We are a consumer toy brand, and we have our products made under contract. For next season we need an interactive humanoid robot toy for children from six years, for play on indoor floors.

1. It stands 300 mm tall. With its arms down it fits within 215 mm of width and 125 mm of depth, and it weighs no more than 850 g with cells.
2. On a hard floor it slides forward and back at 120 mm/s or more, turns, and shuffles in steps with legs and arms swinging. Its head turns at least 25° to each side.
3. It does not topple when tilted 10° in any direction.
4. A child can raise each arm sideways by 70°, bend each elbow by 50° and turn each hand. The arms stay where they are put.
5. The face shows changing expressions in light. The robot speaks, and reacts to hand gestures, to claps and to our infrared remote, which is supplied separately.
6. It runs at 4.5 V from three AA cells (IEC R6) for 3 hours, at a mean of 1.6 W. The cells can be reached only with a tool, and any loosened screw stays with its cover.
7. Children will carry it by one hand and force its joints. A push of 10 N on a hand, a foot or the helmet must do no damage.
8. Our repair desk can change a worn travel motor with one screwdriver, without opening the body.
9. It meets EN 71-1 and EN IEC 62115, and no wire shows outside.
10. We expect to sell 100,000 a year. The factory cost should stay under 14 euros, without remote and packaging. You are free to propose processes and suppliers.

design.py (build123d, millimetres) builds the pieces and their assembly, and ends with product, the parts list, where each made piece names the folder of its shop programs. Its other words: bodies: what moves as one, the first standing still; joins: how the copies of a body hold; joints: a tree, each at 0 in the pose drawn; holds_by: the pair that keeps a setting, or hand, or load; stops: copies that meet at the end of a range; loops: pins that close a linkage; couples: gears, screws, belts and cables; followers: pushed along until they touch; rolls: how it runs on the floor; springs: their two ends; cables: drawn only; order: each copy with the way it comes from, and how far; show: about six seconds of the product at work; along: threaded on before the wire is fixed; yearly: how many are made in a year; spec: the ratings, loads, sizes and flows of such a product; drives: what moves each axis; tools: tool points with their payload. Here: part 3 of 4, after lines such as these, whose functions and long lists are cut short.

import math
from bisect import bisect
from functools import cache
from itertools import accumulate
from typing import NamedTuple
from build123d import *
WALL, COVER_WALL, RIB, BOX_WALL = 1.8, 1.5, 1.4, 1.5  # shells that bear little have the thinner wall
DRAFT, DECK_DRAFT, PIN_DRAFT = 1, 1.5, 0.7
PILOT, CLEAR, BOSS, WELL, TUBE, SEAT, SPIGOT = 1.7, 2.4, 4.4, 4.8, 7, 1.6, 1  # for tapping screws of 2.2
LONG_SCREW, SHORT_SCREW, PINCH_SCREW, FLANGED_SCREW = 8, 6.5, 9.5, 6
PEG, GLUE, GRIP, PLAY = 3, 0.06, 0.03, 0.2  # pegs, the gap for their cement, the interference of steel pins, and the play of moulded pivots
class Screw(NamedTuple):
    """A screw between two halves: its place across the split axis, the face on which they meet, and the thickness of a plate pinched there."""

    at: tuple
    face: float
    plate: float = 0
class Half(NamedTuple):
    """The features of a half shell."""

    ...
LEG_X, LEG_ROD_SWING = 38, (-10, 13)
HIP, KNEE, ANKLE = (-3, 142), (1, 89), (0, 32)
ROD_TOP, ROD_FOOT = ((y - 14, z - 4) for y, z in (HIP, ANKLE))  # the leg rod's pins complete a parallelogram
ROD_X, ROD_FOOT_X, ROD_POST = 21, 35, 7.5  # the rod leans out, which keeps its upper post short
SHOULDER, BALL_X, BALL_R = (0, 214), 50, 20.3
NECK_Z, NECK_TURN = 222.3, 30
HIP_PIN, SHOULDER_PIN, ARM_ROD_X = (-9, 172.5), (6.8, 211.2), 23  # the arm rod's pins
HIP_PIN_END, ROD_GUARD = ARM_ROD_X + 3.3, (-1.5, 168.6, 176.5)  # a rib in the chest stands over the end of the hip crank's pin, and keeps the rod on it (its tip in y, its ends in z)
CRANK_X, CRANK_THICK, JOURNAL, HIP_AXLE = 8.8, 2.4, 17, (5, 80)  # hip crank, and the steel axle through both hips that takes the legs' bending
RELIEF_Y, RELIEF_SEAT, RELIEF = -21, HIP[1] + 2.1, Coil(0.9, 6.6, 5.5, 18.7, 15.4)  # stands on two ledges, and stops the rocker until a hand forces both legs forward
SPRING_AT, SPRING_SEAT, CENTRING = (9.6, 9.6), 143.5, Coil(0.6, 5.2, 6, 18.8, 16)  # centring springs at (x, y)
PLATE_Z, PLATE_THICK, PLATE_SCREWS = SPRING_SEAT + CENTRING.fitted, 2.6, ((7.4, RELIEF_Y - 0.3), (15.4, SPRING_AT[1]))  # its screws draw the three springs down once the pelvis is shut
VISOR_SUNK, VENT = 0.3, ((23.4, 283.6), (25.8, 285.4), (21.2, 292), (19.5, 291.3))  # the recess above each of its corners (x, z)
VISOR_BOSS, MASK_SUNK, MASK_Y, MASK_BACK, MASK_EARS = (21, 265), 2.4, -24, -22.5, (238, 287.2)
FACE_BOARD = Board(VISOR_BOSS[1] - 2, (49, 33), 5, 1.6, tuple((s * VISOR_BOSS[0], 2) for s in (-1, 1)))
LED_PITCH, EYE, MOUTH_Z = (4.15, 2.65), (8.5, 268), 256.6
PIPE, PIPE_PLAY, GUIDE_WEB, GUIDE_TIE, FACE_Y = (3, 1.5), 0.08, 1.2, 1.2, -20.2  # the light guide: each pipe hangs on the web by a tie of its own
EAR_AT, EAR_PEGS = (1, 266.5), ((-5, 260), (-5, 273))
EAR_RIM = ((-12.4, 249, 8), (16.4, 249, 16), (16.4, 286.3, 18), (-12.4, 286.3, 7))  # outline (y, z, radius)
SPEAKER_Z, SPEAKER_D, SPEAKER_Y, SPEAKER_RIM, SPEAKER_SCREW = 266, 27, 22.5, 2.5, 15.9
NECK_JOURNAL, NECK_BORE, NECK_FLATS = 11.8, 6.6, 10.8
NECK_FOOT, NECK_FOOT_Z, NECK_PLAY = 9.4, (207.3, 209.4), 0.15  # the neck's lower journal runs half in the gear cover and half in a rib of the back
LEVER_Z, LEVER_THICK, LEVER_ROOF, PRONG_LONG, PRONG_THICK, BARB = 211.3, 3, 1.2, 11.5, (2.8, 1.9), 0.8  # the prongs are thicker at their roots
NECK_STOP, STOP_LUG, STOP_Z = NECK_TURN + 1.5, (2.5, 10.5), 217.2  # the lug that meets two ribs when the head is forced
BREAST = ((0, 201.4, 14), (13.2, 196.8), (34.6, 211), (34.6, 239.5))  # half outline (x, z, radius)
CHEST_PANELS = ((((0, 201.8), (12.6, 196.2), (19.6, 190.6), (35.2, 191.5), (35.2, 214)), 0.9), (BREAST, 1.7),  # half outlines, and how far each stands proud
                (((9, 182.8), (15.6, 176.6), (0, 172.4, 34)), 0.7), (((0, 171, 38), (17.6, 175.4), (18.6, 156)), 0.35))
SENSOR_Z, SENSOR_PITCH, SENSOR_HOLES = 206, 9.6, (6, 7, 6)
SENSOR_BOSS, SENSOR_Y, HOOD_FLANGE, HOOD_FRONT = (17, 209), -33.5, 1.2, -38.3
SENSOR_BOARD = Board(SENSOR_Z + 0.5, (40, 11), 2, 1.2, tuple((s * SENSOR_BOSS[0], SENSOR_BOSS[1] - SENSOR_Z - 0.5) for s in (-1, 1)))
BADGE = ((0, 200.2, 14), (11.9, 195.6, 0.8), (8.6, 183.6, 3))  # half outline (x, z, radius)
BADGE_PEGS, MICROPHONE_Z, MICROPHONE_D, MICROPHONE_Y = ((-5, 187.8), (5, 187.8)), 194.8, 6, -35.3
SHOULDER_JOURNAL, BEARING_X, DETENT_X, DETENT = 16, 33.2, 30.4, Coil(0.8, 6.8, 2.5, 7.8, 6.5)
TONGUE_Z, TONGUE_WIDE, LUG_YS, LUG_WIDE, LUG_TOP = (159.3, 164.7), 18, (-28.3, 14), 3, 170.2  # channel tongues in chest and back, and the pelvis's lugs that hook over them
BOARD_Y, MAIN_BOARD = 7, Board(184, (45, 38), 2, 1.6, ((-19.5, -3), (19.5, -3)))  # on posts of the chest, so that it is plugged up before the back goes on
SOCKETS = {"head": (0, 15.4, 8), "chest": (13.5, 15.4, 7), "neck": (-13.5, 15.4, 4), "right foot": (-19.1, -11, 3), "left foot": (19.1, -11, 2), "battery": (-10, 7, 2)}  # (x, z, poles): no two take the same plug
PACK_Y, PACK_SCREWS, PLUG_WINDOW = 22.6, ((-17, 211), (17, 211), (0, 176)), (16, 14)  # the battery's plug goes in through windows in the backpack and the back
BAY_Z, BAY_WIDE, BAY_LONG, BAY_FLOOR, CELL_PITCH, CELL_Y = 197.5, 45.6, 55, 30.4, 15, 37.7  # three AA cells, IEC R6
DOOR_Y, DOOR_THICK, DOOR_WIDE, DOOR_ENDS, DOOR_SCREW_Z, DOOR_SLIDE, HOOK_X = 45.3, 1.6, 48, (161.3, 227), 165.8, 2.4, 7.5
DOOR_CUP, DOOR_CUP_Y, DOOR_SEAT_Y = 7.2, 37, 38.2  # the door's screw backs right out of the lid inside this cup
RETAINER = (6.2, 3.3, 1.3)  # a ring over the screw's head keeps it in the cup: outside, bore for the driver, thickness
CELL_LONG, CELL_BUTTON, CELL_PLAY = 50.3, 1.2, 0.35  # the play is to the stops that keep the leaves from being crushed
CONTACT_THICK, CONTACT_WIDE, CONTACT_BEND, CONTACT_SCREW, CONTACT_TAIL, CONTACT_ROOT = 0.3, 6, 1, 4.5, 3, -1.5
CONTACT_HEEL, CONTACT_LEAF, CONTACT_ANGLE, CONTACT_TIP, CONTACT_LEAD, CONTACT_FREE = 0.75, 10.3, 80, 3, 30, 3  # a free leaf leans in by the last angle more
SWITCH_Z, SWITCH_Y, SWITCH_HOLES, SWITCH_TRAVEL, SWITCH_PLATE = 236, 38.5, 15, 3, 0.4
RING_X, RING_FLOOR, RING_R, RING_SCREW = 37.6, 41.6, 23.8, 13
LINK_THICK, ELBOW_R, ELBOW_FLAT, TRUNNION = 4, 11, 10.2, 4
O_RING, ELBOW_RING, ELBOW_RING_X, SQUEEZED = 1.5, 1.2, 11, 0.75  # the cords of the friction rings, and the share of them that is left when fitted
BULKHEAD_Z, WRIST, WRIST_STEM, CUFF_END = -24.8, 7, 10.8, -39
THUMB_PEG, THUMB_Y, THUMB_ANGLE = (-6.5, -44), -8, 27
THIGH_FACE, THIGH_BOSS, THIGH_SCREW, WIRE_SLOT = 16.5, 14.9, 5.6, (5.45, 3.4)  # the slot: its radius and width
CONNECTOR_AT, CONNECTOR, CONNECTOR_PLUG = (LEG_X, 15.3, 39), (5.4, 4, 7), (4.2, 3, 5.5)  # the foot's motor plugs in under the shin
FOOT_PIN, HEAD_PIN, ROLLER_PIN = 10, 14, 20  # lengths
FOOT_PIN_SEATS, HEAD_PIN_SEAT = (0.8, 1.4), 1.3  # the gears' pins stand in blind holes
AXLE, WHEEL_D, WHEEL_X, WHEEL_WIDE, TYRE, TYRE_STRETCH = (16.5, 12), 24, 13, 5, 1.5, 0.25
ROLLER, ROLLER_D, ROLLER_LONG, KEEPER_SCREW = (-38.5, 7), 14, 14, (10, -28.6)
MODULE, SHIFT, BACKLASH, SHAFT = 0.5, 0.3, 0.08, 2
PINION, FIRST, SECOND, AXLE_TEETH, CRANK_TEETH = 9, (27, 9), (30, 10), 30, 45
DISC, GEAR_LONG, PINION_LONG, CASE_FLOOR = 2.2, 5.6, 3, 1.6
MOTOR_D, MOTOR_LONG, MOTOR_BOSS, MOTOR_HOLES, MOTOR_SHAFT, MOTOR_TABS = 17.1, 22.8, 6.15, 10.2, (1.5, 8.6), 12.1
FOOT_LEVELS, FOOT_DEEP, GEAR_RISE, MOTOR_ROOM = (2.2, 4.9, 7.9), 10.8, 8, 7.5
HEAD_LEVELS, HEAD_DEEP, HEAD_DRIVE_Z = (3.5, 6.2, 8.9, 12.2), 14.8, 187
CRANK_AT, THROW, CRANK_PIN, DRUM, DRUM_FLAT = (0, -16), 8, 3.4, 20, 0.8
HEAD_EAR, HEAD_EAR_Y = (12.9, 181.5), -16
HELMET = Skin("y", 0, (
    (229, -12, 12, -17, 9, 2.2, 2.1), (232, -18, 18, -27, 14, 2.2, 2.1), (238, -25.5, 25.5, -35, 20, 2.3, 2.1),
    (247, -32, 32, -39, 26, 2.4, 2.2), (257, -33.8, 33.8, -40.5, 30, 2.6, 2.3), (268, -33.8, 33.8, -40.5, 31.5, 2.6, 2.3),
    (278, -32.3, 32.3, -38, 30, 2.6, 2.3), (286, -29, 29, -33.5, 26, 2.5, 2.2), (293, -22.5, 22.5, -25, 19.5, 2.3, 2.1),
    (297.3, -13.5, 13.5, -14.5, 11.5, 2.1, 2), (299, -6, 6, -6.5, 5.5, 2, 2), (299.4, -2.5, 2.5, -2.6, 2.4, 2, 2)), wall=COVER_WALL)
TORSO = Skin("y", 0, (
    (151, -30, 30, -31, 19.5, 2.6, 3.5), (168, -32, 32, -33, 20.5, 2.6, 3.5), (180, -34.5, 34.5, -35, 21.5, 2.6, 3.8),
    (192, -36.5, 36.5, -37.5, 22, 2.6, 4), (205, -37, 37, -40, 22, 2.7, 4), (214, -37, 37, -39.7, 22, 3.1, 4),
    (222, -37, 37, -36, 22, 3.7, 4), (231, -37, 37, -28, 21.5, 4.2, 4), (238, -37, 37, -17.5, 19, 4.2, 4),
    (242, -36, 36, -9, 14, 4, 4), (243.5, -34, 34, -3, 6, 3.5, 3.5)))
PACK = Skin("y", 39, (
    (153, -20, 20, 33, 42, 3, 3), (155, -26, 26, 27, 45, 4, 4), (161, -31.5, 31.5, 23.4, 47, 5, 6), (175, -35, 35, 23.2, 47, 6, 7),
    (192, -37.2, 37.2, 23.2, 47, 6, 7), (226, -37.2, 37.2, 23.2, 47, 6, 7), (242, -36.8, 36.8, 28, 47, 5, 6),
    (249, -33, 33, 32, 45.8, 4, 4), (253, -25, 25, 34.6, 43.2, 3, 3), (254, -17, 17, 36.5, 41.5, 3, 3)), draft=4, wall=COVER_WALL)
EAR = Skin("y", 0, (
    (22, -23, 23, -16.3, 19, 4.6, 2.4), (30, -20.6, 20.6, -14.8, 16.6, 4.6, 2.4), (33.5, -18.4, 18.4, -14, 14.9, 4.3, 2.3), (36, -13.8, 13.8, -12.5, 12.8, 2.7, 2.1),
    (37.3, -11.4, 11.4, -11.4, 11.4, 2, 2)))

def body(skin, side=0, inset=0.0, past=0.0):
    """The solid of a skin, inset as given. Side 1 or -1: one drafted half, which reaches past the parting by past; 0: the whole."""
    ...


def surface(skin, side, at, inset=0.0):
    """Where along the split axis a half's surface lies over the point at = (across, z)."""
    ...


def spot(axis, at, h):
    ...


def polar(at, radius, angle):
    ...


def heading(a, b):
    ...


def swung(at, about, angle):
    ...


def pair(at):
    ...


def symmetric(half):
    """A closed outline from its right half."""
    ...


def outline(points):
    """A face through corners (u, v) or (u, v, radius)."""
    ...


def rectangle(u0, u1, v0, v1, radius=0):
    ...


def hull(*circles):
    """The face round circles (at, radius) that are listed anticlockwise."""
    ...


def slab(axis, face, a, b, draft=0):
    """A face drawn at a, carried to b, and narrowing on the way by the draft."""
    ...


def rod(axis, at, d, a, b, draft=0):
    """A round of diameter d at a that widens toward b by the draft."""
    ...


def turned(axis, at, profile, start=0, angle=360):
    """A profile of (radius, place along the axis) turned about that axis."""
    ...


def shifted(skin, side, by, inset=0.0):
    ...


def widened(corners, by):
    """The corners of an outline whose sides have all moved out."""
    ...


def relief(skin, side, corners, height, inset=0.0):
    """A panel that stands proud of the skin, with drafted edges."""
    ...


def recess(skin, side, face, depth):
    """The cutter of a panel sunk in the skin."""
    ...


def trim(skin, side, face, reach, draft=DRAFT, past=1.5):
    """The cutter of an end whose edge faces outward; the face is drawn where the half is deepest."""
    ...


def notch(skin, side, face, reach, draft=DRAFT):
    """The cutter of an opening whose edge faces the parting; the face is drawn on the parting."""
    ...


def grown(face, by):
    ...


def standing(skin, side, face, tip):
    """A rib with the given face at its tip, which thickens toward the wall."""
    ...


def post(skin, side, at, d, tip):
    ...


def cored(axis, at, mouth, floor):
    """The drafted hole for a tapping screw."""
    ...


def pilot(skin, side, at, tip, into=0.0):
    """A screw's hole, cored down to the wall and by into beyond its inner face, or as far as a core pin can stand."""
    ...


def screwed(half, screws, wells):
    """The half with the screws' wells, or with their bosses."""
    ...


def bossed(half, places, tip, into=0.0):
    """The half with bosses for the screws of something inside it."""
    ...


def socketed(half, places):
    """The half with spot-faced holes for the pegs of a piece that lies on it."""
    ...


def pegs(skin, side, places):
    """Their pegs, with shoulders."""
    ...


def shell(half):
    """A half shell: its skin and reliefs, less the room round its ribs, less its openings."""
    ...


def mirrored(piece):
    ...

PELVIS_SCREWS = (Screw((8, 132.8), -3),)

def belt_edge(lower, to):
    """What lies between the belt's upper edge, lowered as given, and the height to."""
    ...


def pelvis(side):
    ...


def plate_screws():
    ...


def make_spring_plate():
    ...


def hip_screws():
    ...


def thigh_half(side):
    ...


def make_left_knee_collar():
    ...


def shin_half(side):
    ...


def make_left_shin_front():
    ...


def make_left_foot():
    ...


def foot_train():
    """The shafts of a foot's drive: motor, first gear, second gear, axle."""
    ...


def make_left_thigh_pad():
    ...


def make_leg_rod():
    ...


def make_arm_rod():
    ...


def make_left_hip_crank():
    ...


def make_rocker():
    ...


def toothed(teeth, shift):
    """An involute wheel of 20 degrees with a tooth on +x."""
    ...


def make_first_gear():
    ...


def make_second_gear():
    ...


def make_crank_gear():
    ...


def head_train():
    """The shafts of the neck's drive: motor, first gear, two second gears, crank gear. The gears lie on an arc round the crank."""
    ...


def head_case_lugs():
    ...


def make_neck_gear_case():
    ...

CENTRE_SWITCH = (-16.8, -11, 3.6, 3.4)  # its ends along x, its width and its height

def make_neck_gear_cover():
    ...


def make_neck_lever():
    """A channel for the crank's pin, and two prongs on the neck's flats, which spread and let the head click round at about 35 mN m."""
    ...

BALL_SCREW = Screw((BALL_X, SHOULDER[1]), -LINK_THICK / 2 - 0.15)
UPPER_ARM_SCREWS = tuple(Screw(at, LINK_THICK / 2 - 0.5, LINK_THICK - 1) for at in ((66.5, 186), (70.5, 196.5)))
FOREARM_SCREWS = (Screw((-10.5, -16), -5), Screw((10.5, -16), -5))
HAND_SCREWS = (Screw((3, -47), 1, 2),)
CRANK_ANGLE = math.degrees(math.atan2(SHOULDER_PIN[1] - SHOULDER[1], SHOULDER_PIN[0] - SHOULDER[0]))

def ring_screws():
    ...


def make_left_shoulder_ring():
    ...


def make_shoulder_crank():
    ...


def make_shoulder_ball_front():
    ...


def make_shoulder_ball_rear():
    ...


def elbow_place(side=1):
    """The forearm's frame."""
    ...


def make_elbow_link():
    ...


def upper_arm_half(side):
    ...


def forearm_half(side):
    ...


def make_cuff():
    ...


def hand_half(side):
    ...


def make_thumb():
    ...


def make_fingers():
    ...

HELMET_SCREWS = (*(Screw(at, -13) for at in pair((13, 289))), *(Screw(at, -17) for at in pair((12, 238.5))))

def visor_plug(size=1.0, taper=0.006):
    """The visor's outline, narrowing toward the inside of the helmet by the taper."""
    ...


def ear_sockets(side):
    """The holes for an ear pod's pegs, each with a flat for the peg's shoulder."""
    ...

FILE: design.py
def helmet_half(side):
    r, low, seat = NECK_JOURNAL / 2, LEVER_Z - 1.4, (LEVER_Z - 0.25, LEVER_Z + LEVER_THICK + 0.25)
    foot, end = NECK_FOOT / 2, NECK_FOOT_Z[0] - 0.2
    bead = [(r, seat[0] - 0.1), (r + 0.6, seat[0] - 0.15), (r + 0.6, low + 0.1)] if side > 0 else []  # keeps the lever up while it is off its flats
    neck = turned("z", (0, 0), [(0, 238), (17.5, 238), (17.5, NECK_Z + 3.6), (13, NECK_Z + 0.6), (r, NECK_Z + 0.02), (r, NECK_Z - 2.15), (7.6, NECK_Z - 2.25), (7.6, NECK_Z - 3.8), (r, NECK_Z - 4.2),
                                *bead, (r, low), (foot, low - 0.1), (foot, end + 0.3), (foot - 0.3, end), (0, end - 0.2)], 0 if side > 0 else 180, 180)
    bore = turned("z", (0, 0), [(0, 240), (15.7, 240), (15.7, NECK_Z + 4.6), (12.4, NECK_Z + 2.4), (NECK_BORE / 2, NECK_Z + 1.7), (NECK_BORE / 2, end - 1), (0, end - 1)], 270 if side > 0 else 90)
    flats = [slab("z", outline([(s * NECK_FLATS / 2, -side * 0.1), (s * 9, -side * 0.1), (s * 9, side * 6), (s * (NECK_FLATS / 2 - 0.07), side * 6)]), *seat) for s in (1, -1)]
    half = Half(HELMET, side, raised=(neck.cut(*flats), body(HELMET, side, -0.6) & notch(HELMET, side, rectangle(-16.2, 16.2, 279, 305), 42)), hollow=(bore,))
    if side < 0:
        vents = [recess(HELMET, side, outline([(s * x, z) for x, z in VENT]), 1) for s in (1, -1)]
        pads = [standing(HELMET, side, rectangle(s * 30, s * 36, z - 3, z + 3), -1.5) for s in (1, -1) for _, z in EAR_PEGS]
        half = bossed(half._replace(ribs=tuple(pads), outside=(visor_plug(), *vents)), [(0, z) for z in MASK_EARS], MASK_Y, 0.6)
        return screwed(half, HELMET_SCREWS, False)
    at, rim = (0, SPEAKER_Z), SPEAKER_D / 2
    cradle = turned("y", at, [(rim - 1.6, 40), (rim - 1.3, SPEAKER_Y), (rim + 0.1, SPEAKER_Y), (rim + 0.15, SPEAKER_Y - 2), (rim + 1.2, SPEAKER_Y - 2), (rim + 1.6, 40)], 90)
    grille = [at, *(polar(at, 4.2, 60 * k) for k in range(6)), *(polar(at, 8.4, 30 * k) for k in range(12))]
    x, y = STOP_LUG
    lug = slab("y", rectangle(-x - 0.1, x + 0.1, STOP_Z, NECK_Z - 2.6), r - 1.4, y + 3, DRAFT) & slab("z", outline(symmetric([(0, 0), (x + 1, 0), polar(STOP_LUG, -1, 90 + NECK_STOP), polar(STOP_LUG, 2.5, 90 + NECK_STOP)])), STOP_Z - 1, NECK_Z)
    half = half._replace(raised=(*half.raised, lug), ribs=(cradle,), outside=tuple(rod("y", hole, 1.8, 26, 34) for hole in grille))
    return screwed(bossed(half, pair((SPEAKER_SCREW, SPEAKER_Z)), SPEAKER_Y - SPEAKER_RIM, 0.6), HELMET_SCREWS, True)


def make_helmet_front():
    with BuildPart() as helmet:
        add(shell(helmet_half(-1)))
        add([*ear_sockets(1), *ear_sockets(-1)], mode=Mode.SUBTRACT)
    return helmet.part


def make_helmet_back():
    return shell(helmet_half(1))


def make_visor():
    with BuildPart() as visor:
        add(body(HELMET, -1, VISOR_SUNK))
        room = body(HELMET, -1, VISOR_SUNK + WALL, 1.0).fuse(slab("y", rectangle(-40, 40, 230, 300), MASK_Y, 1))
        add(room.cut(*(post(HELMET, -1, at, BOSS, MASK_BACK) for at in pair(VISOR_BOSS))), mode=Mode.SUBTRACT)
        add(visor_plug(0.992), mode=Mode.INTERSECT)
        add([pilot(HELMET, -1, at, MASK_BACK, -0.3) for at in pair(VISOR_BOSS)], mode=Mode.SUBTRACT)
    return visor.part


def pixels():
    """Where the LEDs lie (x, z): a ring of eight for each eye, and ten for the mouth."""
    across, up = LED_PITCH
    eyes = [(s * EYE[0] + i * across, EYE[1] + k * up) for s in (-1, 1) for k in (1, 0, -1) for i in (-1, 0, 1) if i or k]
    return eyes + [((i - 1.5) * across, MOUTH_Z + k * up) for k in (1, 0, -1) for i in range(4) if k < 1 or i in (0, 3)]


def light_pipe(at, more, beyond):
    """An LED's pipe, thicker by more all round, from the web to beyond the mask's face."""
    (x, z), (wide, high) = at, (size / 2 + more for size in PIPE)
    return slab("y", rectangle(x - wide, x + wide, z - high, z + high), FACE_Y if more else MASK_BACK + GUIDE_WEB, surface(HELMET, -1, (abs(x) + wide, z), MASK_SUNK) - beyond, PIN_DRAFT - 0.1)


def cell_blocks(more=0.0):
    """The outlines round the cells of the two eyes and the mouth."""
    (across, up), (wide, high) = LED_PITCH, (pitch - size / 2 - PIPE_PLAY + more for pitch, size in zip(LED_PITCH, PIPE))
    mouth = [(1.5 * across - wide, MOUTH_Z + high), (1.5 * across - wide, MOUTH_Z + up + high), (1.5 * across + wide, MOUTH_Z + up + high), (1.5 * across + wide, MOUTH_Z - up - high)]
    return [*(rectangle(x - across - wide, x + across + wide, z - up - high, z + up + high) for x, z in pair(EYE)), outline(symmetric(mouth))]


def pipe_ties(more=0.0):
    """From each pipe to the web, on a side where it has no neighbour."""
    ties, half, blocks = [], GUIDE_TIE / 2 + more, cell_blocks()
    for x, z in pixels():
        u, v = next((u, v) for u, v in ((0, 1), (0, -1), (1, 0), (-1, 0)) if not any(block.is_inside((x + u * LED_PITCH[0] * 0.8, z + v * LED_PITCH[1] * 0.8)) for block in blocks))
        ties.append(rectangle(x - half * abs(v), x + half * abs(v) + u * (LED_PITCH[0] - 1.1), z - half * abs(u), z + half * abs(u) + v * (LED_PITCH[1] - 0.4)))
    return ties


def mask_room(wall):
    """The hollow behind the mask, round the sleeves for the visor's bosses."""
    return (body(HELMET, -1, MASK_SUNK + wall) & visor_plug(1.04 - wall / 21, -0.002)).cut(*(post(HELMET, -1, at, BOSS + PLAY + 2 * wall, MASK_BACK + 1) for at in pair(VISOR_BOSS)))


def make_led_mask():
    with BuildPart() as mask:
        add(body(HELMET, -1, MASK_SUNK) & visor_plug(1.04, -0.002))
        add(slab("y", hull(*(((0, z), 3.4) for z in MASK_EARS)), MASK_Y, MASK_BACK + 1))
        add(mask_room(BOX_WALL), mode=Mode.SUBTRACT)
        add(slab("y", rectangle(-40, 40, 230, 300), MASK_BACK, 0), mode=Mode.SUBTRACT)
        add([*(post(HELMET, -1, at, BOSS + PLAY, MASK_BACK + 0.5) for at in pair(VISOR_BOSS)), *(rod("y", (0, z), CLEAR, MASK_Y - 1, MASK_BACK + 1) for z in MASK_EARS)], mode=Mode.SUBTRACT)
        add([standing(HELMET, -1, block, FACE_Y - 0.05) & body(HELMET, -1, MASK_SUNK + BOX_WALL / 2) for block in cell_blocks()])  # each LED has a black cell down to the board
        add([*(light_pipe(at, PIPE_PLAY + 0.02, 2) for at in pixels()), *(slab("y", tie, FACE_Y, MASK_BACK - 0.05) for tie in pipe_ties(0.1))], mode=Mode.SUBTRACT)
    return mask.part


def make_light_guide():
    with BuildPart() as guide:
        with BuildSketch(Plane.XZ.offset(-MASK_BACK)):
            add(rectangle(-18, 18, 249.6, 275, 2))
            add(hull(*((at, 3.4) for at in pair(VISOR_BOSS))))
            add(cell_blocks(0.17), mode=Mode.SUBTRACT)
            add(pipe_ties())
        extrude(amount=-GUIDE_WEB)
        add([light_pipe(at, 0, -0.05) for at in pixels()])
        add([rod("y", at, 5.2, MASK_BACK, FACE_Y) for at in pair(VISOR_BOSS)])
        add([rod("y", at, CLEAR, MASK_Y, FACE_Y + 1) for at in pair(VISOR_BOSS)], mode=Mode.SUBTRACT)
    return guide.part


def ear_place():
    return Pos(0, *EAR_AT) * Rot(0, 90, 0)


@cache
def make_left_ear_pod():
    top = EAR.rows[-1][0]
    with BuildPart() as pod:
        add(ear_place() * body(EAR))
        add(slab("x", outline(EAR_RIM), 26, 40, DRAFT), mode=Mode.INTERSECT)
        add(turned("x", EAR_AT, [(0, top - 0.5), (10.7, top - 0.5), (10.3, top + 1.2), (8.4, top + 1.3), (8, top + 0.5), (4.8, top + 0.7), (4.2, top + 1.8), (0, top + 2)]))
        room = (ear_place() * body(EAR, 0, 2.2)) & slab("x", grown(outline(EAR_RIM), -WALL), 26, 40, DRAFT)
        add((room, body(HELMET, 0, -0.15)), mode=Mode.SUBTRACT)
        add([turned("x", at, [(0, top - 0.9), (2.25, top - 0.9), (2.15, 32.8), ((PEG - GLUE) / 2, 32.8), ((PEG - GLUE) / 2, 30), (PEG / 2 - 0.3, 29.6), (0, 29.6)]) for at in EAR_PEGS])
    return pod.part


# ---------------------------------------------------------------- torso
TORSO_SCREWS = (*(Screw(at, -9) for at in pair((29.6, 190))), *(Screw(at, SPIGOT) for at in pair((31.7, 227.9))))
PACK_LID_SCREWS = tuple(Screw(at, 36) for z in (190, 226) for at in pair((29.6, z)))


def sensors():
    return [((k * SENSOR_PITCH, SENSOR_Z), d) for k, d in zip((-1, 0, 1), SENSOR_HOLES)]


def hood_outline(more):
    return rectangle(-13.9 - more, 13.9 + more, SENSOR_Z - 4.9 - more, SENSOR_Z + 4.9 + more, 3 + more)


def breast_room(wall=WALL):
    return relief(TORSO, -1, widened(symmetric(BREAST), -2.5), 1.3, wall)


def board_holes(board):
    return [(x, board.z + z) for x, z in board.holes]


def plug_window():
    (x, z, _), (wide, high) = SOCKETS["battery"], PLUG_WINDOW
    return rectangle(x - wide / 2, x + wide / 2, MAIN_BOARD.z + z - high / 2, MAIN_BOARD.z + z + high / 2, 3)


def tongue_face():
    """A channel with three legs."""
    (low, high), half = TONGUE_Z, TONGUE_WIDE / 2
    return outline(symmetric([(RIB / 2, low), (RIB / 2, high - 1.6), (half - RIB, high - 1.6), (half - RIB, low), (half, low), (half, high)]))


def torso_half(side):
    collar = outline(symmetric([(0, NECK_Z - 1.3), (19, NECK_Z - 1.3, 13), (32.6, 235, 14), (37.4, 250)])[1:])
    waist = Solid.extrude(Pos(0, -side * 1.5, 0.05) * (Plane.XZ * belt_edge(0, 140)), Vector(0, side * 45, 0.75))
    half = Half(TORSO, side, raised=tuple(turned("x", SHOULDER, [(0, s * 35), (10.6, s * 35), (10.4, s * (RING_X - PLAY - 0.06)), (0, s * (RING_X + 0.1))], 270 if side > 0 else 90, 180) for s in (1, -1)),
                ribs=(trim(TORSO, side, grown(collar, WALL), 45, DECK_DRAFT, 0),
                      *(standing(TORSO, side, rectangle(s * (BEARING_X + 0.05), s * 40, SHOULDER[1] - 10.5, SHOULDER[1] + 10.5), 0) for s in (1, -1)),
                      slab("y", tongue_face(), *((LUG_YS[1] - 0.8, 25) if side > 0 else (LUG_YS[0] + LUG_WIDE + 0.3, -36)), -PIN_DRAFT)),
                outside=(trim(TORSO, side, collar, 45, DECK_DRAFT), waist),
                inside=(rod("z", (0, 0), NECK_JOURNAL + NECK_PLAY, NECK_Z - 3, NECK_Z + 1), *(rod("x", SHOULDER, SHOULDER_JOURNAL + 0.25, s * 31, s * 39) for s in (1, -1))))
    if side > 0:
        pads = [rod("y", at, 7, PACK_Y, 20, DRAFT) for at in PACK_SCREWS]
        webs = [standing(TORSO, side, outline([(s * x, z) for x, z in ((29.5, 225.6), (33.3, 224), (36, 224), (36, 231), (30.7, 233.3), (26.2, 228.7))]), 0.2) for s in (1, -1)]
        stop = swung(STOP_LUG, (0, 0), -NECK_STOP)[0]
        stops = [standing(TORSO, side, rectangle(s * stop, s * (stop + 2), STOP_Z, NECK_Z - 2), 6.5) for s in (1, -1)]
        low, high = NECK_FOOT_Z
        bearing = standing(TORSO, side, rectangle(-NECK_FOOT / 2 - 2.6, NECK_FOOT / 2 + 2.6, low + 0.3, high - 0.2), 0.1)
        half = half._replace(raised=(*half.raised, *pads), ribs=(*half.ribs, *webs, *stops, bearing, *(post(TORSO, side, at, BOSS, 16.3) for at in PACK_SCREWS)),
                             outside=(*half.outside, *(rod("y", at, PILOT, 16.2, 24) for at in PACK_SCREWS), slab("y", plug_window(), 24, 18, DRAFT)),
                             inside=(*half.inside, rod("z", (0, 0), NECK_FOOT + NECK_PLAY, low - 1, high + 1)))
        return screwed(half, TORSO_SCREWS, True)
    microphone, (tip, low, high), face = (0, MICROPHONE_Z), ROD_GUARD, HIP_PIN_END + 0.45
    guard = [(face, low), (face + RIB, low), (face + RIB, HIP_PIN[1] - 0.6), (36, HIP_PIN[1] - 0.6), (36, HIP_PIN[1] + 0.6), (face + RIB, HIP_PIN[1] + 0.6), (face + RIB, high), (face, high)]
    guards = [slab("y", outline([(s * x, z) for x, z in guard]), tip, -30, -PIN_DRAFT) for s in (1, -1)]
    webs = [standing(TORSO, side, hull((at, 1.3), (polar(at, 4.4, 90 + math.copysign(45, at[0])), 1.3)), -0.3) for at, _, _ in TORSO_SCREWS[2:]]  # they tie the upper bosses to the deck
    half = half._replace(
        raised=(*half.raised, *(relief(TORSO, side, symmetric(half_outline), height) for half_outline, height in CHEST_PANELS),
                *(shifted(TORSO, side, 2.3) & rod("y", at, d + 2.3, -44, -35, DRAFT) for at, d in sensors())),
        hollow=(breast_room(),), ribs=(*half.ribs, *guards, *webs, post(TORSO, side, microphone, MICROPHONE_D + 2.2, MICROPHONE_Y + 2.4)),
        outside=(*half.outside, rod("y", microphone, 3.6, MICROPHONE_Y + 0.1, -45, DRAFT),
                 *(turned("y", at, [(0, -37.5), (d / 2, -37.5), (d / 2 + 0.07, -41.2), (d / 2 + 2.8, -44.5), (0, -44.5)], 37) for at, d in sensors())),
        inside=(*half.inside, slab("y", hood_outline(0.15), SENSOR_Y - 1, HOOD_FRONT - 0.05, DRAFT), rod("y", microphone, MICROPHONE_D + GLUE, MICROPHONE_Y, MICROPHONE_Y + 2.6)))
    half = bossed(bossed(socketed(half, BADGE_PEGS), pair(SENSOR_BOSS), SENSOR_Y + HOOD_FLANGE, 2.2), pair(HEAD_EAR), HEAD_EAR_Y)
    return screwed(bossed(half, board_holes(MAIN_BOARD), BOARD_Y), TORSO_SCREWS, False)


def make_chest():
    return shell(torso_half(-1))


def make_back():
    return shell(torso_half(1))


def make_badge():
    with BuildPart() as badge:
        add(shifted(TORSO, -1, 2))
        add(slab("y", outline(symmetric(BADGE)), -34, -45, DRAFT), mode=Mode.INTERSECT)
        add(shifted(TORSO, -1, 0.15), mode=Mode.SUBTRACT)
        add(pegs(TORSO, -1, BADGE_PEGS))
        add(rod("y", (0, MICROPHONE_Z), 1.5, -30, -45), mode=Mode.SUBTRACT)
    return badge.part


def hood_room():
    return [slab("y", rectangle(-12.8, 12.8, SENSOR_Z - 3.8, SENSOR_Z + 3.8, 2), SENSOR_Y + HOOD_FLANGE + 0.1, HOOD_FRONT + 1, DRAFT).cut(
        *(slab("y", rectangle(s * 5, s * 6.2, 195, 215), HOOD_FRONT, SENSOR_Y + HOOD_FLANGE + 0.2, DRAFT) for s in (1, -1))),
        *(rod("y", at, d - 2.1, -41, HOOD_FRONT + 1.1, DRAFT) for at, d in sensors()), *(rod("y", at, BOSS + PLAY, SENSOR_Y - 0.1, SENSOR_Y + 2) for at in pair(SENSOR_BOSS))]


def make_sensor_hood():
    with BuildPart() as hood:
        add(slab("y", rectangle(-20.6, 20.6, SENSOR_Z - 5.5, SENSOR_BOSS[1] + 3.6, 2.5), SENSOR_Y + HOOD_FLANGE, SENSOR_Y))
        add(slab("y", hood_outline(0), SENSOR_Y, HOOD_FRONT, DRAFT))
        add([rod("y", at, d - 0.12, -40.7, HOOD_FRONT) for at, d in sensors()])
        add(hood_room(), mode=Mode.SUBTRACT)
    return hood.part


def pack_half():
    pads = [rod("y", at, 7, PACK_Y, 24.6, DRAFT) for at in PACK_SCREWS]
    half = Half(PACK, -1, raised=tuple(pads), ribs=(), hollow=tuple(rod("y", at, WELL, PACK_Y + SEAT, 27, DRAFT) for at in PACK_SCREWS),
                outside=(*(rod("y", at, CLEAR, 20, PACK_Y + SEAT + 0.1) for at in PACK_SCREWS), slab("y", plug_window(), 20, 26, DRAFT)))
    return screwed(half, PACK_LID_SCREWS, False)


def make_backpack():
    return shell(pack_half())


def contact_screws():
    """Where the cell contacts are screwed on, below and above the bay."""
    return [(s * CELL_PITCH, BAY_Z + e * (BAY_LONG / 2 + CONTACT_SCREW)) for e in (-1, 1) for s in (-1, 1)]


def pack_lid_half():
    low, high, under = BAY_Z - BAY_LONG / 2, BAY_Z + BAY_LONG / 2, BAY_FLOOR - BOX_WALL
    bay = lambda more: rectangle(-BAY_WIDE / 2 - more, BAY_WIDE / 2 + more, low - more, high + more, 1 + more)
    door = lambda more: rectangle(-DOOR_WIDE / 2 - more, DOOR_WIDE / 2 + more, DOOR_ENDS[0] - DOOR_SLIDE - more, DOOR_ENDS[1] + more, 2 + more)
    dividers = [slab("y", rectangle(s * CELL_PITCH / 2 - 0.7, s * CELL_PITCH / 2 + 0.7, low + 8, high - 8), BAY_FLOOR - 1, BAY_FLOOR + 3.2, DRAFT) for s in (1, -1)]
    stop = lambda k, e: BAY_Z + e * (CELL_LONG / 2 + CELL_PLAY - CELL_BUTTON * (e == (1 if k else -1)))
    dividers += [slab("y", rectangle(k * CELL_PITCH + s * 3.6, k * CELL_PITCH + s * 5.2, stop(k, e) - e * 0.1, BAY_Z + e * (BAY_LONG / 2 + 1.5)), BAY_FLOOR - 1, CELL_Y + 2, PIN_DRAFT)
                 for k in (-1, 0, 1) for e in (1, -1) for s in (1, -1)]
    cup = lambda more: rectangle(-DOOR_CUP / 2 - more, DOOR_CUP / 2 + more, DOOR_SCREW_Z - DOOR_CUP / 2 - DOOR_SLIDE - more, low + 0.5)
    end = DOOR_SEAT_Y - SHORT_SCREW - 0.8
    windows = [slab("y", rectangle(k * CELL_PITCH - 3.5, k * CELL_PITCH + 3.5, *sorted((BAY_Z + e * BAY_LONG / 2, BAY_Z + e * (BAY_LONG / 2 - 3.2)))), under - 0.1, BAY_FLOOR + 0.1) for k in (-1, 0, 1) for e in (1, -1)]
    hooks = [slab("y", rectangle(s * HOOK_X - 3, s * HOOK_X + 3, high - 1, DOOR_ENDS[1] + 3), under - 1, DOOR_Y + 0.1, DRAFT) for s in (1, -1)]
    webs = [standing(PACK, 1, rectangle(x - 2, x + 2, z, BAY_Z), tip) for (x, z), tip in (*((at, under + 0.1) for at in contact_screws()), ((0, DOOR_SCREW_Z), end + 0.2))]
    half = Half(PACK, 1, ribs=(*webs, slab("y", bay(BOX_WALL + 0.3), 48, under, DRAFT), standing(PACK, 1, door(RIB), DOOR_Y - BOX_WALL), standing(PACK, 1, cup(RIB), DOOR_CUP_Y - BOX_WALL),
                                post(PACK, 1, (0, DOOR_SCREW_Z), BOSS, end + 0.1)),
                outside=(slab("y", bay(0.3), 48, BAY_FLOOR, DRAFT).cut(*dividers), slab("y", door(0.2), 48, DOOR_Y), *windows, slab("y", cup(0.25), 48, DOOR_CUP_Y, DRAFT), cored("y", (0, DOOR_SCREW_Z), DOOR_CUP_Y, end),
                         slab("y", rectangle(-1.7 - SWITCH_TRAVEL / 2, 1.7 + SWITCH_TRAVEL / 2, SWITCH_Z - 1.8, SWITCH_Z + 1.8), 44, 49)), inside=tuple(hooks))
    half = bossed(bossed(half, contact_screws(), under, -2), pair((SWITCH_HOLES / 2, SWITCH_Z)), SWITCH_Y, 0.3)
    return screwed(half, PACK_LID_SCREWS, True)


def make_backpack_lid():
    return shell(pack_lid_half())


def door_well():
    """The screw's hole, the well in which its head backs out, and the seat of the retainer."""
    ledge, seat = DOOR_Y + DOOR_THICK - RETAINER[2], (RETAINER[0] + GLUE) / 2
    return turned("y", (0, DOOR_SCREW_Z), [(0, DOOR_CUP_Y - 0.1), (CLEAR / 2, DOOR_CUP_Y - 0.1), (CLEAR / 2, DOOR_SEAT_Y), (2.25, DOOR_SEAT_Y), (2.38, ledge), (seat, ledge), (seat, 48), (0, 48)], 37)


def make_battery_door():
    low, high = DOOR_ENDS
    with BuildPart() as door:
        with BuildSketch(Plane.XZ.offset(-DOOR_Y)):
            add(rectangle(-DOOR_WIDE / 2, DOOR_WIDE / 2, low, high, 2))
        extrude(amount=-DOOR_THICK)
        add(rod("y", (0, DOOR_SCREW_Z), DOOR_CUP, DOOR_Y, DOOR_CUP_Y, -DRAFT))
        add(door_well(), mode=Mode.SUBTRACT)
        add([slab("x", outline([(DOOR_Y, high - 3), (DOOR_Y, high + 2.2), (DOOR_Y - 0.7, high + 2.2), (DOOR_Y - 1.4, high + 1), (DOOR_Y - 1.4, high - 3)]), s * HOOK_X - 2.3, s * HOOK_X + 2.3) for s in (1, -1)])
        add([slab("y", rectangle(-8, 8, z, z + 1.2, 0.5), DOOR_Y + DOOR_THICK - 0.4, 48) for z in (172, 175, 178)], mode=Mode.SUBTRACT)  # thumb grip
    return door.part


def make_screw_retainer():
    outer, bore, thick = RETAINER
    return lathed([(bore / 2, 0), (outer / 2 - 0.3, 0), (outer / 2, 0.3), (outer / 2, thick), (bore / 2 + 0.3, thick), (bore / 2, thick - 0.3)])


# ---------------------------------------------------------------- the halves; left is the robot's own, at +x
@cache
def limb_half(features, side):
    return shell(features(side))


def make_left_pelvis():
    return pelvis(1)


def make_right_pelvis():
    return pelvis(-1)


def make_left_thigh_outer():
    return limb_half(thigh_half, 1)


def make_right_thigh_outer():
    return mirrored(limb_half(thigh_half, 1))


def make_left_thigh_inner():
    return limb_half(thigh_half, -1)


def make_right_thigh_inner():
    return mirrored(limb_half(thigh_half, -1))


def make_right_knee_collar():
    return mirrored(make_left_knee_collar())


def make_right_shin_front():
    return mirrored(make_left_shin_front())


def make_left_shin_rear():
    return limb_half(shin_half, 1)


def make_right_shin_rear():
    return mirrored(limb_half(shin_half, 1))


def make_right_foot():
    return mirrored(make_left_foot())


def make_left_upper_arm_front():
    return limb_half(upper_arm_half, -1)


def make_right_upper_arm_front():
    return mirrored(limb_half(upper_arm_half, -1))


def make_left_upper_arm_rear():
    return limb_half(upper_arm_half, 1)


def make_right_upper_arm_rear():
    return mirrored(limb_half(upper_arm_half, 1))


def make_left_hand_front():
    return limb_half(hand_half, -1)


def make_right_hand_front():
    return mirrored(limb_half(hand_half, -1))


def make_left_hand_rear():
    return limb_half(hand_half, 1)


def make_right_hand_rear():
    return mirrored(limb_half(hand_half, 1))


def make_forearm_front():
    return limb_half(forearm_half, -1)


def make_forearm_rear():
    return limb_half(forearm_half, 1)


def make_right_thigh_pad():
    return mirrored(make_left_thigh_pad())


def make_right_hip_crank():
    return mirrored(make_left_hip_crank())


def make_right_shoulder_ring():
    return mirrored(make_left_shoulder_ring())


def make_right_ear_pod():
    return mirrored(make_left_ear_pod())


# ---------------------------------------------------------------- springs, contacts and boards
def coil(spring):
    with BuildPart() as tube:
        with BuildSketch():
            Circle(spring.outer / 2)
            Circle(spring.outer / 2 - spring.wire, mode=Mode.SUBTRACT)
        extrude(amount=spring.fitted)
    return tube.part


def make_centring_spring():
    return coil(CENTRING)


def make_rocker_spring():
    return coil(RELIEF)


def make_detent_spring():
    return coil(DETENT)

def contact_leaf():
    """A leaf's middle line (along the cell, up from the foot), from the bay's end: the foot's end, its heel, the point that presses, the tip."""
    heel = (CONTACT_HEEL, CONTACT_THICK / 2)
    press = polar(heel, CONTACT_LEAF, CONTACT_ANGLE)
    return (-CONTACT_SCREW - CONTACT_TAIL, heel[1]), heel, press, polar(press, CONTACT_TIP, CONTACT_ANGLE + CONTACT_LEAD)


def contact_section():
    tail, heel, press, tip = contact_leaf()
    corners = ((tail, 0, 0), (heel, 0, CONTACT_ANGLE), (press, CONTACT_ANGLE, CONTACT_LEAD), (tip, CONTACT_ANGLE + CONTACT_LEAD, 0))
    face = lambda way, radius: [(*polar(at, way * CONTACT_THICK / 2 / math.cos(math.radians(turn / 2)), heading + turn / 2 + 90), radius * bool(turn)) for at, heading, turn in corners]
    return outline([*face(-1, CONTACT_BEND + CONTACT_THICK), *reversed(face(1, CONTACT_BEND))])


def contact(leaves):
    """A cell contact: a foot on z = 0 with its screw at x = 0, and a leaf that leans toward +y at each of the given x."""
    (tail, _), *_ = contact_leaf()
    with BuildPart() as strip:
        add([slab("x", contact_section(), x - CONTACT_WIDE / 2, x + CONTACT_WIDE / 2) for x in leaves])
        add(slab("z", rectangle(min(leaves) - CONTACT_WIDE / 2, max(leaves) + CONTACT_WIDE / 2, tail, CONTACT_ROOT), 0, CONTACT_THICK))
        add(rod("z", (0, -CONTACT_SCREW), CLEAR, -1, 1), mode=Mode.SUBTRACT)
    return strip.part


def make_end_contact():
    return contact([0])


def make_bridge_contact():
    return contact([0, CELL_PITCH])


def bare_board(board):
    with BuildPart() as plate:
        with BuildSketch():
            RectangleRounded(*board.size, board.corner)
            with Locations(*board.holes):
                Circle(CLEAR / 2, mode=Mode.SUBTRACT)
        extrude(amount=board.thick)
    return plate.part


def make_main_board():
    return bare_board(MAIN_BOARD)


def make_face_board():
    return bare_board(FACE_BOARD)


def make_sensor_board():
    return bare_board(SENSOR_BOARD)


# ---------------------------------------------------------------- bought parts
def lathed(profile):
    with BuildPart() as part:
        with BuildSketch(Plane.XZ):
            Polygon(*profile, align=None)
        revolve(axis=Axis.Z)
    return part.part


def recessed_screw(profile, depth):
    """A screw with a cross recess."""
    top = max(z for _, z in profile)
    with BuildPart() as screw:
        add(lathed(profile))
        with BuildSketch(Plane.XY.offset(top)):
            Rectangle(2.2, 0.5)
            Rectangle(0.5, 2.2)
        extrude(amount=-depth, mode=Mode.SUBTRACT)
    return screw.part


@cache
def make_tapping_screw(long):
    return recessed_screw([(0, -long), (0.2, -long), (1.1, 1.76 - long), (1.1, 0), (2.1, 0), (2.1, 1.06), (1.4, 1.83), (0, 1.83)], 0.8)


@cache
def make_flanged_screw():
    return recessed_screw([(0, -FLANGED_SCREW), (0.2, -FLANGED_SCREW), (1.1, 1.5 - FLANGED_SCREW), (1.1, 0), (3.5, 0), (3.5, 0.6), (2.1, 0.6), (1.5, 1.8), (0, 1.8)], 0.8)


@cache
def make_motor_screw():
    return recessed_screw([(0, -4), (0.75, -4), (1, -3.76), (1, 0), (2, 0), (2, 0.72), (1.2, 1.6), (0, 1.6)], 0.8)


@cache
def make_pin(d, long):
    return lathed([(0, 0), (0.4 * d, 0), (d / 2, d / 10), (d / 2, long - d / 10), (0.4 * d, long), (0, long)])


@cache
def make_motor():
    r, boss = MOTOR_D / 2, MOTOR_BOSS / 2
    with BuildPart() as motor:
        add(lathed([(0, -MOTOR_LONG - 1), (2.5, -MOTOR_LONG - 1), (2.5, -MOTOR_LONG), (r, -MOTOR_LONG), (r, -0.5), (r - 0.5, 0), (boss, 0), (boss, CASE_FLOOR), (0, CASE_FLOOR)]))
        with Locations(*((0, s * MOTOR_TABS / 2, -MOTOR_LONG - 1) for s in (1, -1))):
            Box(1.6, 0.4, 2)
        add([rod("z", (0, 0), MOTOR_SHAFT[0] + 0.06, 0.9 - MOTOR_LONG, 2), *(rod("z", at, 2, -3.2, 0) for at in pair((MOTOR_HOLES / 2, 0)))], mode=Mode.SUBTRACT)
    return motor.part


def make_motor_shaft():
    return lathed([(0, 1 - MOTOR_LONG), (MOTOR_SHAFT[0] / 2, 1 - MOTOR_LONG), (MOTOR_SHAFT[0] / 2, MOTOR_SHAFT[1] - 0.2), (MOTOR_SHAFT[0] / 2 - 0.2, MOTOR_SHAFT[1]), (0, MOTOR_SHAFT[1])])


@cache
def make_pinion():
    with BuildPart() as pinion:
        extrude(toothed(PINION, SHIFT), PINION_LONG, (0, 0, 1))
        Cylinder((MOTOR_SHAFT[0] - 0.02) / 2, 3 * PINION_LONG, mode=Mode.SUBTRACT)
    return pinion.part


def make_o_ring(bore, cord):
    with BuildPart() as ring:
        Torus((bore + cord) / 2, cord / 2)
    return ring.part


def make_cell():
    return lathed([(0, 0), (6.75, 0), (7.15, 0.5), (7.15, 48.6), (6.75, 49.1), (2.55, 49.1), (2.55, CELL_LONG), (0, CELL_LONG)])


def make_speaker():
    r = SPEAKER_D / 2
    return lathed([(0, -2.7), (7, -2.7), (7.5, 0), (r, 0), (r, SPEAKER_RIM), (r - 1.5, SPEAKER_RIM), (4, 1), (0, 1.8)])


def make_microphone():
    return lathed([(0, 0), (MICROPHONE_D / 2 - 0.3, 0), (MICROPHONE_D / 2, 0.3), (MICROPHONE_D / 2, 2.7), (0, 2.7)])


def make_connector_socket():
    (wide, deep, high), (a, b, _) = CONNECTOR, CONNECTOR_PLUG
    with BuildPart() as socket:
        Box(wide, deep, high, align=(Align.CENTER, Align.CENTER, Align.MIN))
        Box(a - 0.02, b - 0.02, high, mode=Mode.SUBTRACT)
    return socket.part


def make_connector_plug():
    with BuildPart() as plug:
        with Locations((0, 0, CONNECTOR[2] / 2)):
            Box(*CONNECTOR_PLUG, align=(Align.CENTER, Align.CENTER, Align.MAX))
        chamfer(plug.edges().group_by(Axis.Z)[-1], 0.3)
    return plug.part


def make_slide_switch():
    with BuildPart() as switch:
        with BuildSketch():
            Rectangle(SWITCH_HOLES + 4.6, 5.6)
            with Locations(*pair((SWITCH_HOLES / 2, 0))):
                Circle(CLEAR / 2, mode=Mode.SUBTRACT)
        extrude(amount=-SWITCH_PLATE)
        add([slab("z", rectangle(-5.1, 5.1, -2.8, 2.8), 0, -5), *(slab("z", rectangle(x - 0.25, x + 0.25, -0.9, 0.9), -5, -7.5) for x in (-3, 0, 3))])
        add(slab("z", rectangle(-1.5 - SWITCH_TRAVEL / 2, 1.5 + SWITCH_TRAVEL / 2, -1.55, 1.55), 1, -3), mode=Mode.SUBTRACT)
    return switch.part


def make_switch_slider():
    with BuildPart() as slider:
        add(slab("z", rectangle(-1.5, 1.5, -1.5, 1.5), -2.95, 9.5))
        chamfer(slider.edges().group_by(Axis.Z)[-1], 0.3)
    return slider.part


def make_centre_switch():
    x0, x1, wide, high = CENTRE_SWITCH
    with BuildPart() as switch:
        add(slab("x", rectangle(-wide / 2, wide / 2, 0, high), x0, x1))
        add(rod("x", (0, high / 2), 1.55, x1 - 3.2, x1), mode=Mode.SUBTRACT)
    return switch.part


def make_switch_plunger():
    _, x1, _, high = CENTRE_SWITCH
    with BuildPart() as plunger:
        add(rod("x", (0, high / 2), 1.5, x1 - 2, DRUM_FLAT - DRUM / 2))
        fillet(plunger.edges().sort_by(Axis.X)[-1], 0.7)
    return plunger.part


# ---------------------------------------------------------------- places; copies at +x come before those at -x
SIDES = {"left": 1, "right": -1}
FEET = [Pos(s * LEG_X, 0, 0) for s in SIDES.values()]
ELBOWS = [elbow_place(s) for s in SIDES.values()]
HEAD_DRIVE = Pos(0, 0, HEAD_DRIVE_Z)
ABOUT_Y = Pos(0, 0, SHOULDER[1]) * Rot(0, 180, 0) * Pos(0, 0, -SHOULDER[1])


def aimed(axis, at, h, way=1):
    """A place whose z lies along the axis."""
    return Plane(spot(axis, at, h), x_dir=spot(axis, (1, 0), 0), z_dir=spot(axis, (0, 0), way)).location


def sided(*places):
    """The places, and their counterparts on the right."""
    flip = lambda v: (-v.X, v.Y, v.Z)
    return [*places, *(Plane(flip(p.origin), x_dir=flip(p.x_dir), z_dir=flip(p.z_dir)).location for p in map(Plane, places))]


def in_wells(axis, screws, side):
    return [aimed(axis, at, face + side * SEAT, side) for at, face, _ in screws]


def in_feet(*places):
    return [foot * place for foot in FEET for place in places]


def in_arms(*places):
    return sided(*(ELBOWS[0] * place for place in places))


def meshed(axis, shafts, stages, levels):
    """The places of a train's gears from the motor on, each turned into mesh with the next."""
    turns = [0]
    for driver, driven, (small, large) in reversed(list(zip(shafts, shafts[1:], stages))):
        way = heading(driven, driver)
        turns.insert(0, way + 180 + 180 / small - (turns[0] - way) * large / small)
    return [aimed(axis, at, level) * Rot(0, 0, turn) for at, level, turn in zip(shafts, (levels[0] - 0.4, *levels), turns)]


FOOT_STAGES = ((PINION, FIRST[0]), (FIRST[1], SECOND[0]), (SECOND[1], AXLE_TEETH))
HEAD_STAGES = (*FOOT_STAGES[:2], (SECOND[1], SECOND[0]), (SECOND[1], CRANK_TEETH))
FOOT_GEARS = meshed("x", foot_train(), FOOT_STAGES, FOOT_LEVELS)
HEAD_GEARS = [HEAD_DRIVE * place for place in meshed("z", head_train(), HEAD_STAGES, HEAD_LEVELS)]
MOTORS = [*in_feet(aimed("x", foot_train()[0], 0) * Rot(0, 0, 90)), HEAD_DRIVE * aimed("z", head_train()[0], 0)]
WHEELS = in_feet(*(aimed("x", AXLE, s * (WHEEL_X + WHEEL_WIDE / 2)) for s in (1, -1)))
ROLLERS = in_feet(aimed("x", ROLLER, 0))
CONTACT_Y = BAY_FLOOR - BOX_WALL - CONTACT_THICK
COVER_Z = HEAD_DRIVE_Z + HEAD_DEEP + BOX_WALL


def contact_places(x):
    """Below the bay at x, and above it at -x."""
    return [Plane((e * x, CONTACT_Y, BAY_Z - e * BAY_LONG / 2), x_dir=(-e, 0, 0), z_dir=(0, 1, 0)).location for e in (1, -1)]


def thumb_place(side):
    return elbow_place(side) * Pos(side * THUMB_PEG[0], THUMB_Y, THUMB_PEG[1]) * Rot(90, 0, -side * THUMB_ANGLE)


if __name__ == "__main__":
    long_screw, short_screw, pinch_screw, flanged_screw = make_tapping_screw(LONG_SCREW), make_tapping_screw(SHORT_SCREW), make_tapping_screw(PINCH_SCREW), make_flanged_screw()
    assembly = Compound(children=[
        Location() * make_chest(),  # Chest-1
        Location() * make_back(),  # Back-1
        *[place * long_screw for place in in_wells("y", TORSO_SCREWS, 1)],  # Torso screw
        Location() * make_badge(),  # Badge-1
        aimed("y", (0, MICROPHONE_Z), MICROPHONE_Y) * make_microphone(),  # Microphone-1
        Location() * make_sensor_hood(),  # Sensor hood-1
        aimed("y", (0, SENSOR_BOARD.z), SENSOR_Y + HOOD_FLANGE + SENSOR_BOARD.thick, -1) * make_sensor_board(),  # Sensor board-1
        *[aimed("y", at, SENSOR_Y + HOOD_FLANGE + SENSOR_BOARD.thick) * short_screw for at in board_holes(SENSOR_BOARD)],  # Sensor board screw
        aimed("y", (0, MAIN_BOARD.z), BOARD_Y) * Rot(0, 0, 180) * make_main_board(),  # Main board-1
        *[aimed("y", at, BOARD_Y + MAIN_BOARD.thick) * short_screw for at in board_holes(MAIN_BOARD)],  # Main board screw

        Location() * make_backpack(),  # Backpack-1
        *[aimed("y", at, PACK_Y + SEAT) * short_screw for at in PACK_SCREWS],  # Backpack screw
        Location() * make_backpack_lid(),  # Backpack lid-1
        *[place * long_screw for place in in_wells("y", PACK_LID_SCREWS, 1)],  # Lid screw
        *[place * make_end_contact() for place in contact_places(-CELL_PITCH)],  # End contact
        *[place * make_bridge_contact() for place in contact_places(CELL_PITCH)],  # Bridge contact
        *[aimed("y", at, CONTACT_Y, -1) * short_screw for at in contact_screws()],  # Contact screw
        *[aimed("z", (k * CELL_PITCH, CELL_Y), BAY_Z - way * CELL_LONG / 2, way) * make_cell() for k, way in ((-1, 1), (0, -1), (1, 1))],  # Cell
        Location() * make_battery_door(),  # Battery door-1
        aimed("y", (0, DOOR_SCREW_Z), DOOR_SEAT_Y) * short_screw,  # Door screw-1
        aimed("y", (0, DOOR_SCREW_Z), DOOR_Y + DOOR_THICK - RETAINER[2]) * make_screw_retainer(),  # Screw retainer-1
        aimed("y", (0, SWITCH_Z), SWITCH_Y) * make_slide_switch(),  # Power switch-1
        aimed("y", (SWITCH_TRAVEL / 2, SWITCH_Z), SWITCH_Y) * make_switch_slider(),  # Switch slider-1
        *[aimed("y", at, SWITCH_Y - SWITCH_PLATE, -1) * short_screw for at in pair((SWITCH_HOLES / 2, SWITCH_Z))],  # Switch screw

        Location() * make_helmet_front(),  # Helmet front-1
        Location() * make_helmet_back(),  # Helmet back-1
        *[place * long_screw for place in in_wells("y", HELMET_SCREWS, 1)],  # Helmet screw
        Location() * make_visor(),  # Visor-1
        Location() * make_led_mask(),  # LED mask-1
        *[aimed("y", (0, z), MASK_BACK) * short_screw for z in MASK_EARS],  # Mask screw
        Location() * make_light_guide(),  # Light guide-1
        aimed("y", (0, FACE_BOARD.z), FACE_Y + FACE_BOARD.thick, -1) * make_face_board(),  # Face board-1
        *[aimed("y", at, FACE_Y + FACE_BOARD.thick) * pinch_screw for at in board_holes(FACE_BOARD)],  # Face board screw
        aimed("y", (0, SPEAKER_Z), SPEAKER_Y - SPEAKER_RIM) * make_speaker(),  # Speaker-1
        *[aimed("y", at, SPEAKER_Y - SPEAKER_RIM, -1) * flanged_screw for at in pair((SPEAKER_SCREW, SPEAKER_Z))],  # Speaker screw
        Location() * make_left_ear_pod(),  # Left ear pod-1
        Location() * make_right_ear_pod(),  # Right ear pod-1
        Pos(0, 0, LEVER_Z) * make_neck_lever(),  # Neck lever-1

        HEAD_DRIVE * make_neck_gear_case(),  # Neck gear case-1
        HEAD_DRIVE * make_neck_gear_cover(),  # Neck gear cover-1
        *[aimed("z", at, COVER_Z) * long_screw for at in head_case_lugs()],  # Neck cover screw
        *[aimed("y", at, HEAD_EAR_Y + SEAT) * long_screw for at in pair(HEAD_EAR)],  # Neck drive screw
        *[aimed("z", at, HEAD_DRIVE_Z + HEAD_PIN_SEAT) * make_pin(SHAFT, HEAD_PIN) for at in head_train()[1:4]],  # Neck gear pin
        HEAD_GEARS[4] * make_crank_gear(),  # Crank gear-1
        Pos(0, CRANK_AT[1], COVER_Z) * make_centre_switch(),  # Centre switch-1
        Pos(0, CRANK_AT[1], COVER_Z) * make_switch_plunger(),  # Switch plunger-1
        *[place * make_motor() for place in MOTORS],  # Motor
        *[place * make_motor_shaft() for place in MOTORS],  # Motor rotor
        *[place * Pos(*at, CASE_FLOOR) * make_motor_screw() for place in MOTORS for at in pair((MOTOR_HOLES / 2, 0))],  # Motor screw
        *[place * make_pinion() for place in (*in_feet(FOOT_GEARS[0]), HEAD_GEARS[0])],  # Pinion
        *[place * make_first_gear() for place in (*in_feet(FOOT_GEARS[1]), HEAD_GEARS[1])],  # First gear
        *[place * make_second_gear() for place in (*in_feet(FOOT_GEARS[2]), *HEAD_GEARS[2:4])],  # Second gear

        Location() * make_left_shoulder_ring(),  # Left shoulder ring-1
        Location() * make_right_shoulder_ring(),  # Right shoulder ring-1
        *[place * short_screw for place in sided(*(aimed("x", at, RING_FLOOR - WALL, -1) for at in ring_screws()))],  # Ring screw
        *[place * make_shoulder_crank() for place in sided(aimed("x", SHOULDER, BEARING_X - PLAY) * Rot(0, 0, CRANK_ANGLE))],  # Shoulder crank
        *[place * make_detent_spring() for place in sided(aimed("x", SHOULDER, DETENT_X))],  # Detent spring
        *[place * flanged_screw for place in sided(aimed("x", SHOULDER, DETENT_X, -1))],  # Detent screw
        *[place * make_arm_rod() for place in sided(aimed("x", HIP_PIN, ARM_ROD_X) * Rot(0, 0, heading(HIP_PIN, SHOULDER_PIN)))],  # Arm rod
        *[place * flanged_screw for place in sided(aimed("x", SHOULDER_PIN, ARM_ROD_X - PLAY, -1))],  # Arm rod screw
        *[place * make_shoulder_ball_front() for place in (Location(), ABOUT_Y)],  # Shoulder ball front
        *[place * make_shoulder_ball_rear() for place in (Location(), ABOUT_Y)],  # Shoulder ball rear
        *[place * long_screw for place in sided(*in_wells("y", [BALL_SCREW], 1))],  # Shoulder ball screw
        *[place * make_o_ring(TUBE, O_RING) for place in sided(aimed("y", BALL_SCREW.at, (BALL_SCREW.face - SPIGOT - LINK_THICK / 2) / 2))],  # Friction ring
        *[Rot(0, 0, turn) * make_elbow_link() for turn in (0, 180)],  # Elbow link
        *[elbow * aimed("x", (0, 0), s * ELBOW_RING_X) * make_o_ring(TRUNNION, ELBOW_RING) for elbow in ELBOWS for s in (1, -1)],  # Elbow ring
        Location() * make_left_upper_arm_front(),  # Left upper arm front-1
        Location() * make_left_upper_arm_rear(),  # Left upper arm rear-1
        Location() * make_right_upper_arm_front(),  # Right upper arm front-1
        Location() * make_right_upper_arm_rear(),  # Right upper arm rear-1
        *[place * pinch_screw for place in sided(*in_wells("y", UPPER_ARM_SCREWS, 1))],  # Upper arm screw
        *[place * make_forearm_front() for place in ELBOWS],  # Forearm front
        *[place * make_forearm_rear() for place in ELBOWS],  # Forearm rear
        *[place * long_screw for place in in_arms(*in_wells("y", FOREARM_SCREWS, 1))],  # Forearm screw
        *[place * make_cuff() for place in ELBOWS],  # Cuff
        ELBOWS[0] * make_left_hand_front(),  # Left hand front-1
        ELBOWS[0] * make_left_hand_rear(),  # Left hand rear-1
        ELBOWS[1] * make_right_hand_front(),  # Right hand front-1
        ELBOWS[1] * make_right_hand_rear(),  # Right hand rear-1
        *[place * pinch_screw for place in in_arms(*in_wells("y", HAND_SCREWS, 1))],  # Hand screw
        *[elbow * Pos(0, 0, BULKHEAD_Z - SQUEEZED * O_RING / 2) * make_o_ring(WRIST, O_RING) for elbow in ELBOWS],  # Wrist ring
        *[place * make_fingers() for place in in_arms(Location())],  # Fingers
        *[thumb_place(side) * make_thumb() for side in SIDES.values()],  # Thumb

        Location() * make_left_pelvis(),  # Left pelvis-1
        Location() * make_right_pelvis(),  # Right pelvis-1
        *[place * long_screw for place in in_wells("x", PELVIS_SCREWS, 1)],  # Pelvis screw
        Location() * make_left_hip_crank(),  # Left hip crank-1
        Location() * make_right_hip_crank(),  # Right hip crank-1
        aimed("x", HIP, -HIP_AXLE[1] / 2) * make_pin(*HIP_AXLE),  # Hip axle-1
        Pos(0, 0, HIP[1]) * make_rocker(),  # Rocker-1
        Pos(0, RELIEF_Y, RELIEF_SEAT) * make_rocker_spring(),  # Rocker spring-1
        *[place * make_centring_spring() for place in sided(aimed("z", SPRING_AT, SPRING_SEAT))],  # Centring spring
        Location() * make_spring_plate(),  # Spring plate-1
        *[aimed("z", at, PLATE_Z + PLATE_THICK) * long_screw for at in plate_screws()],  # Spring plate screw
        *[place * long_screw for place in sided(*(aimed("x", at, THIGH_FACE + 2) for at in hip_screws()))],  # Hip screw
        *[place * make_leg_rod() for place in sided(aimed("x", ROD_TOP, ROD_X) * Rot(0, 0, heading(ROD_TOP, ROD_FOOT)))],  # Leg rod
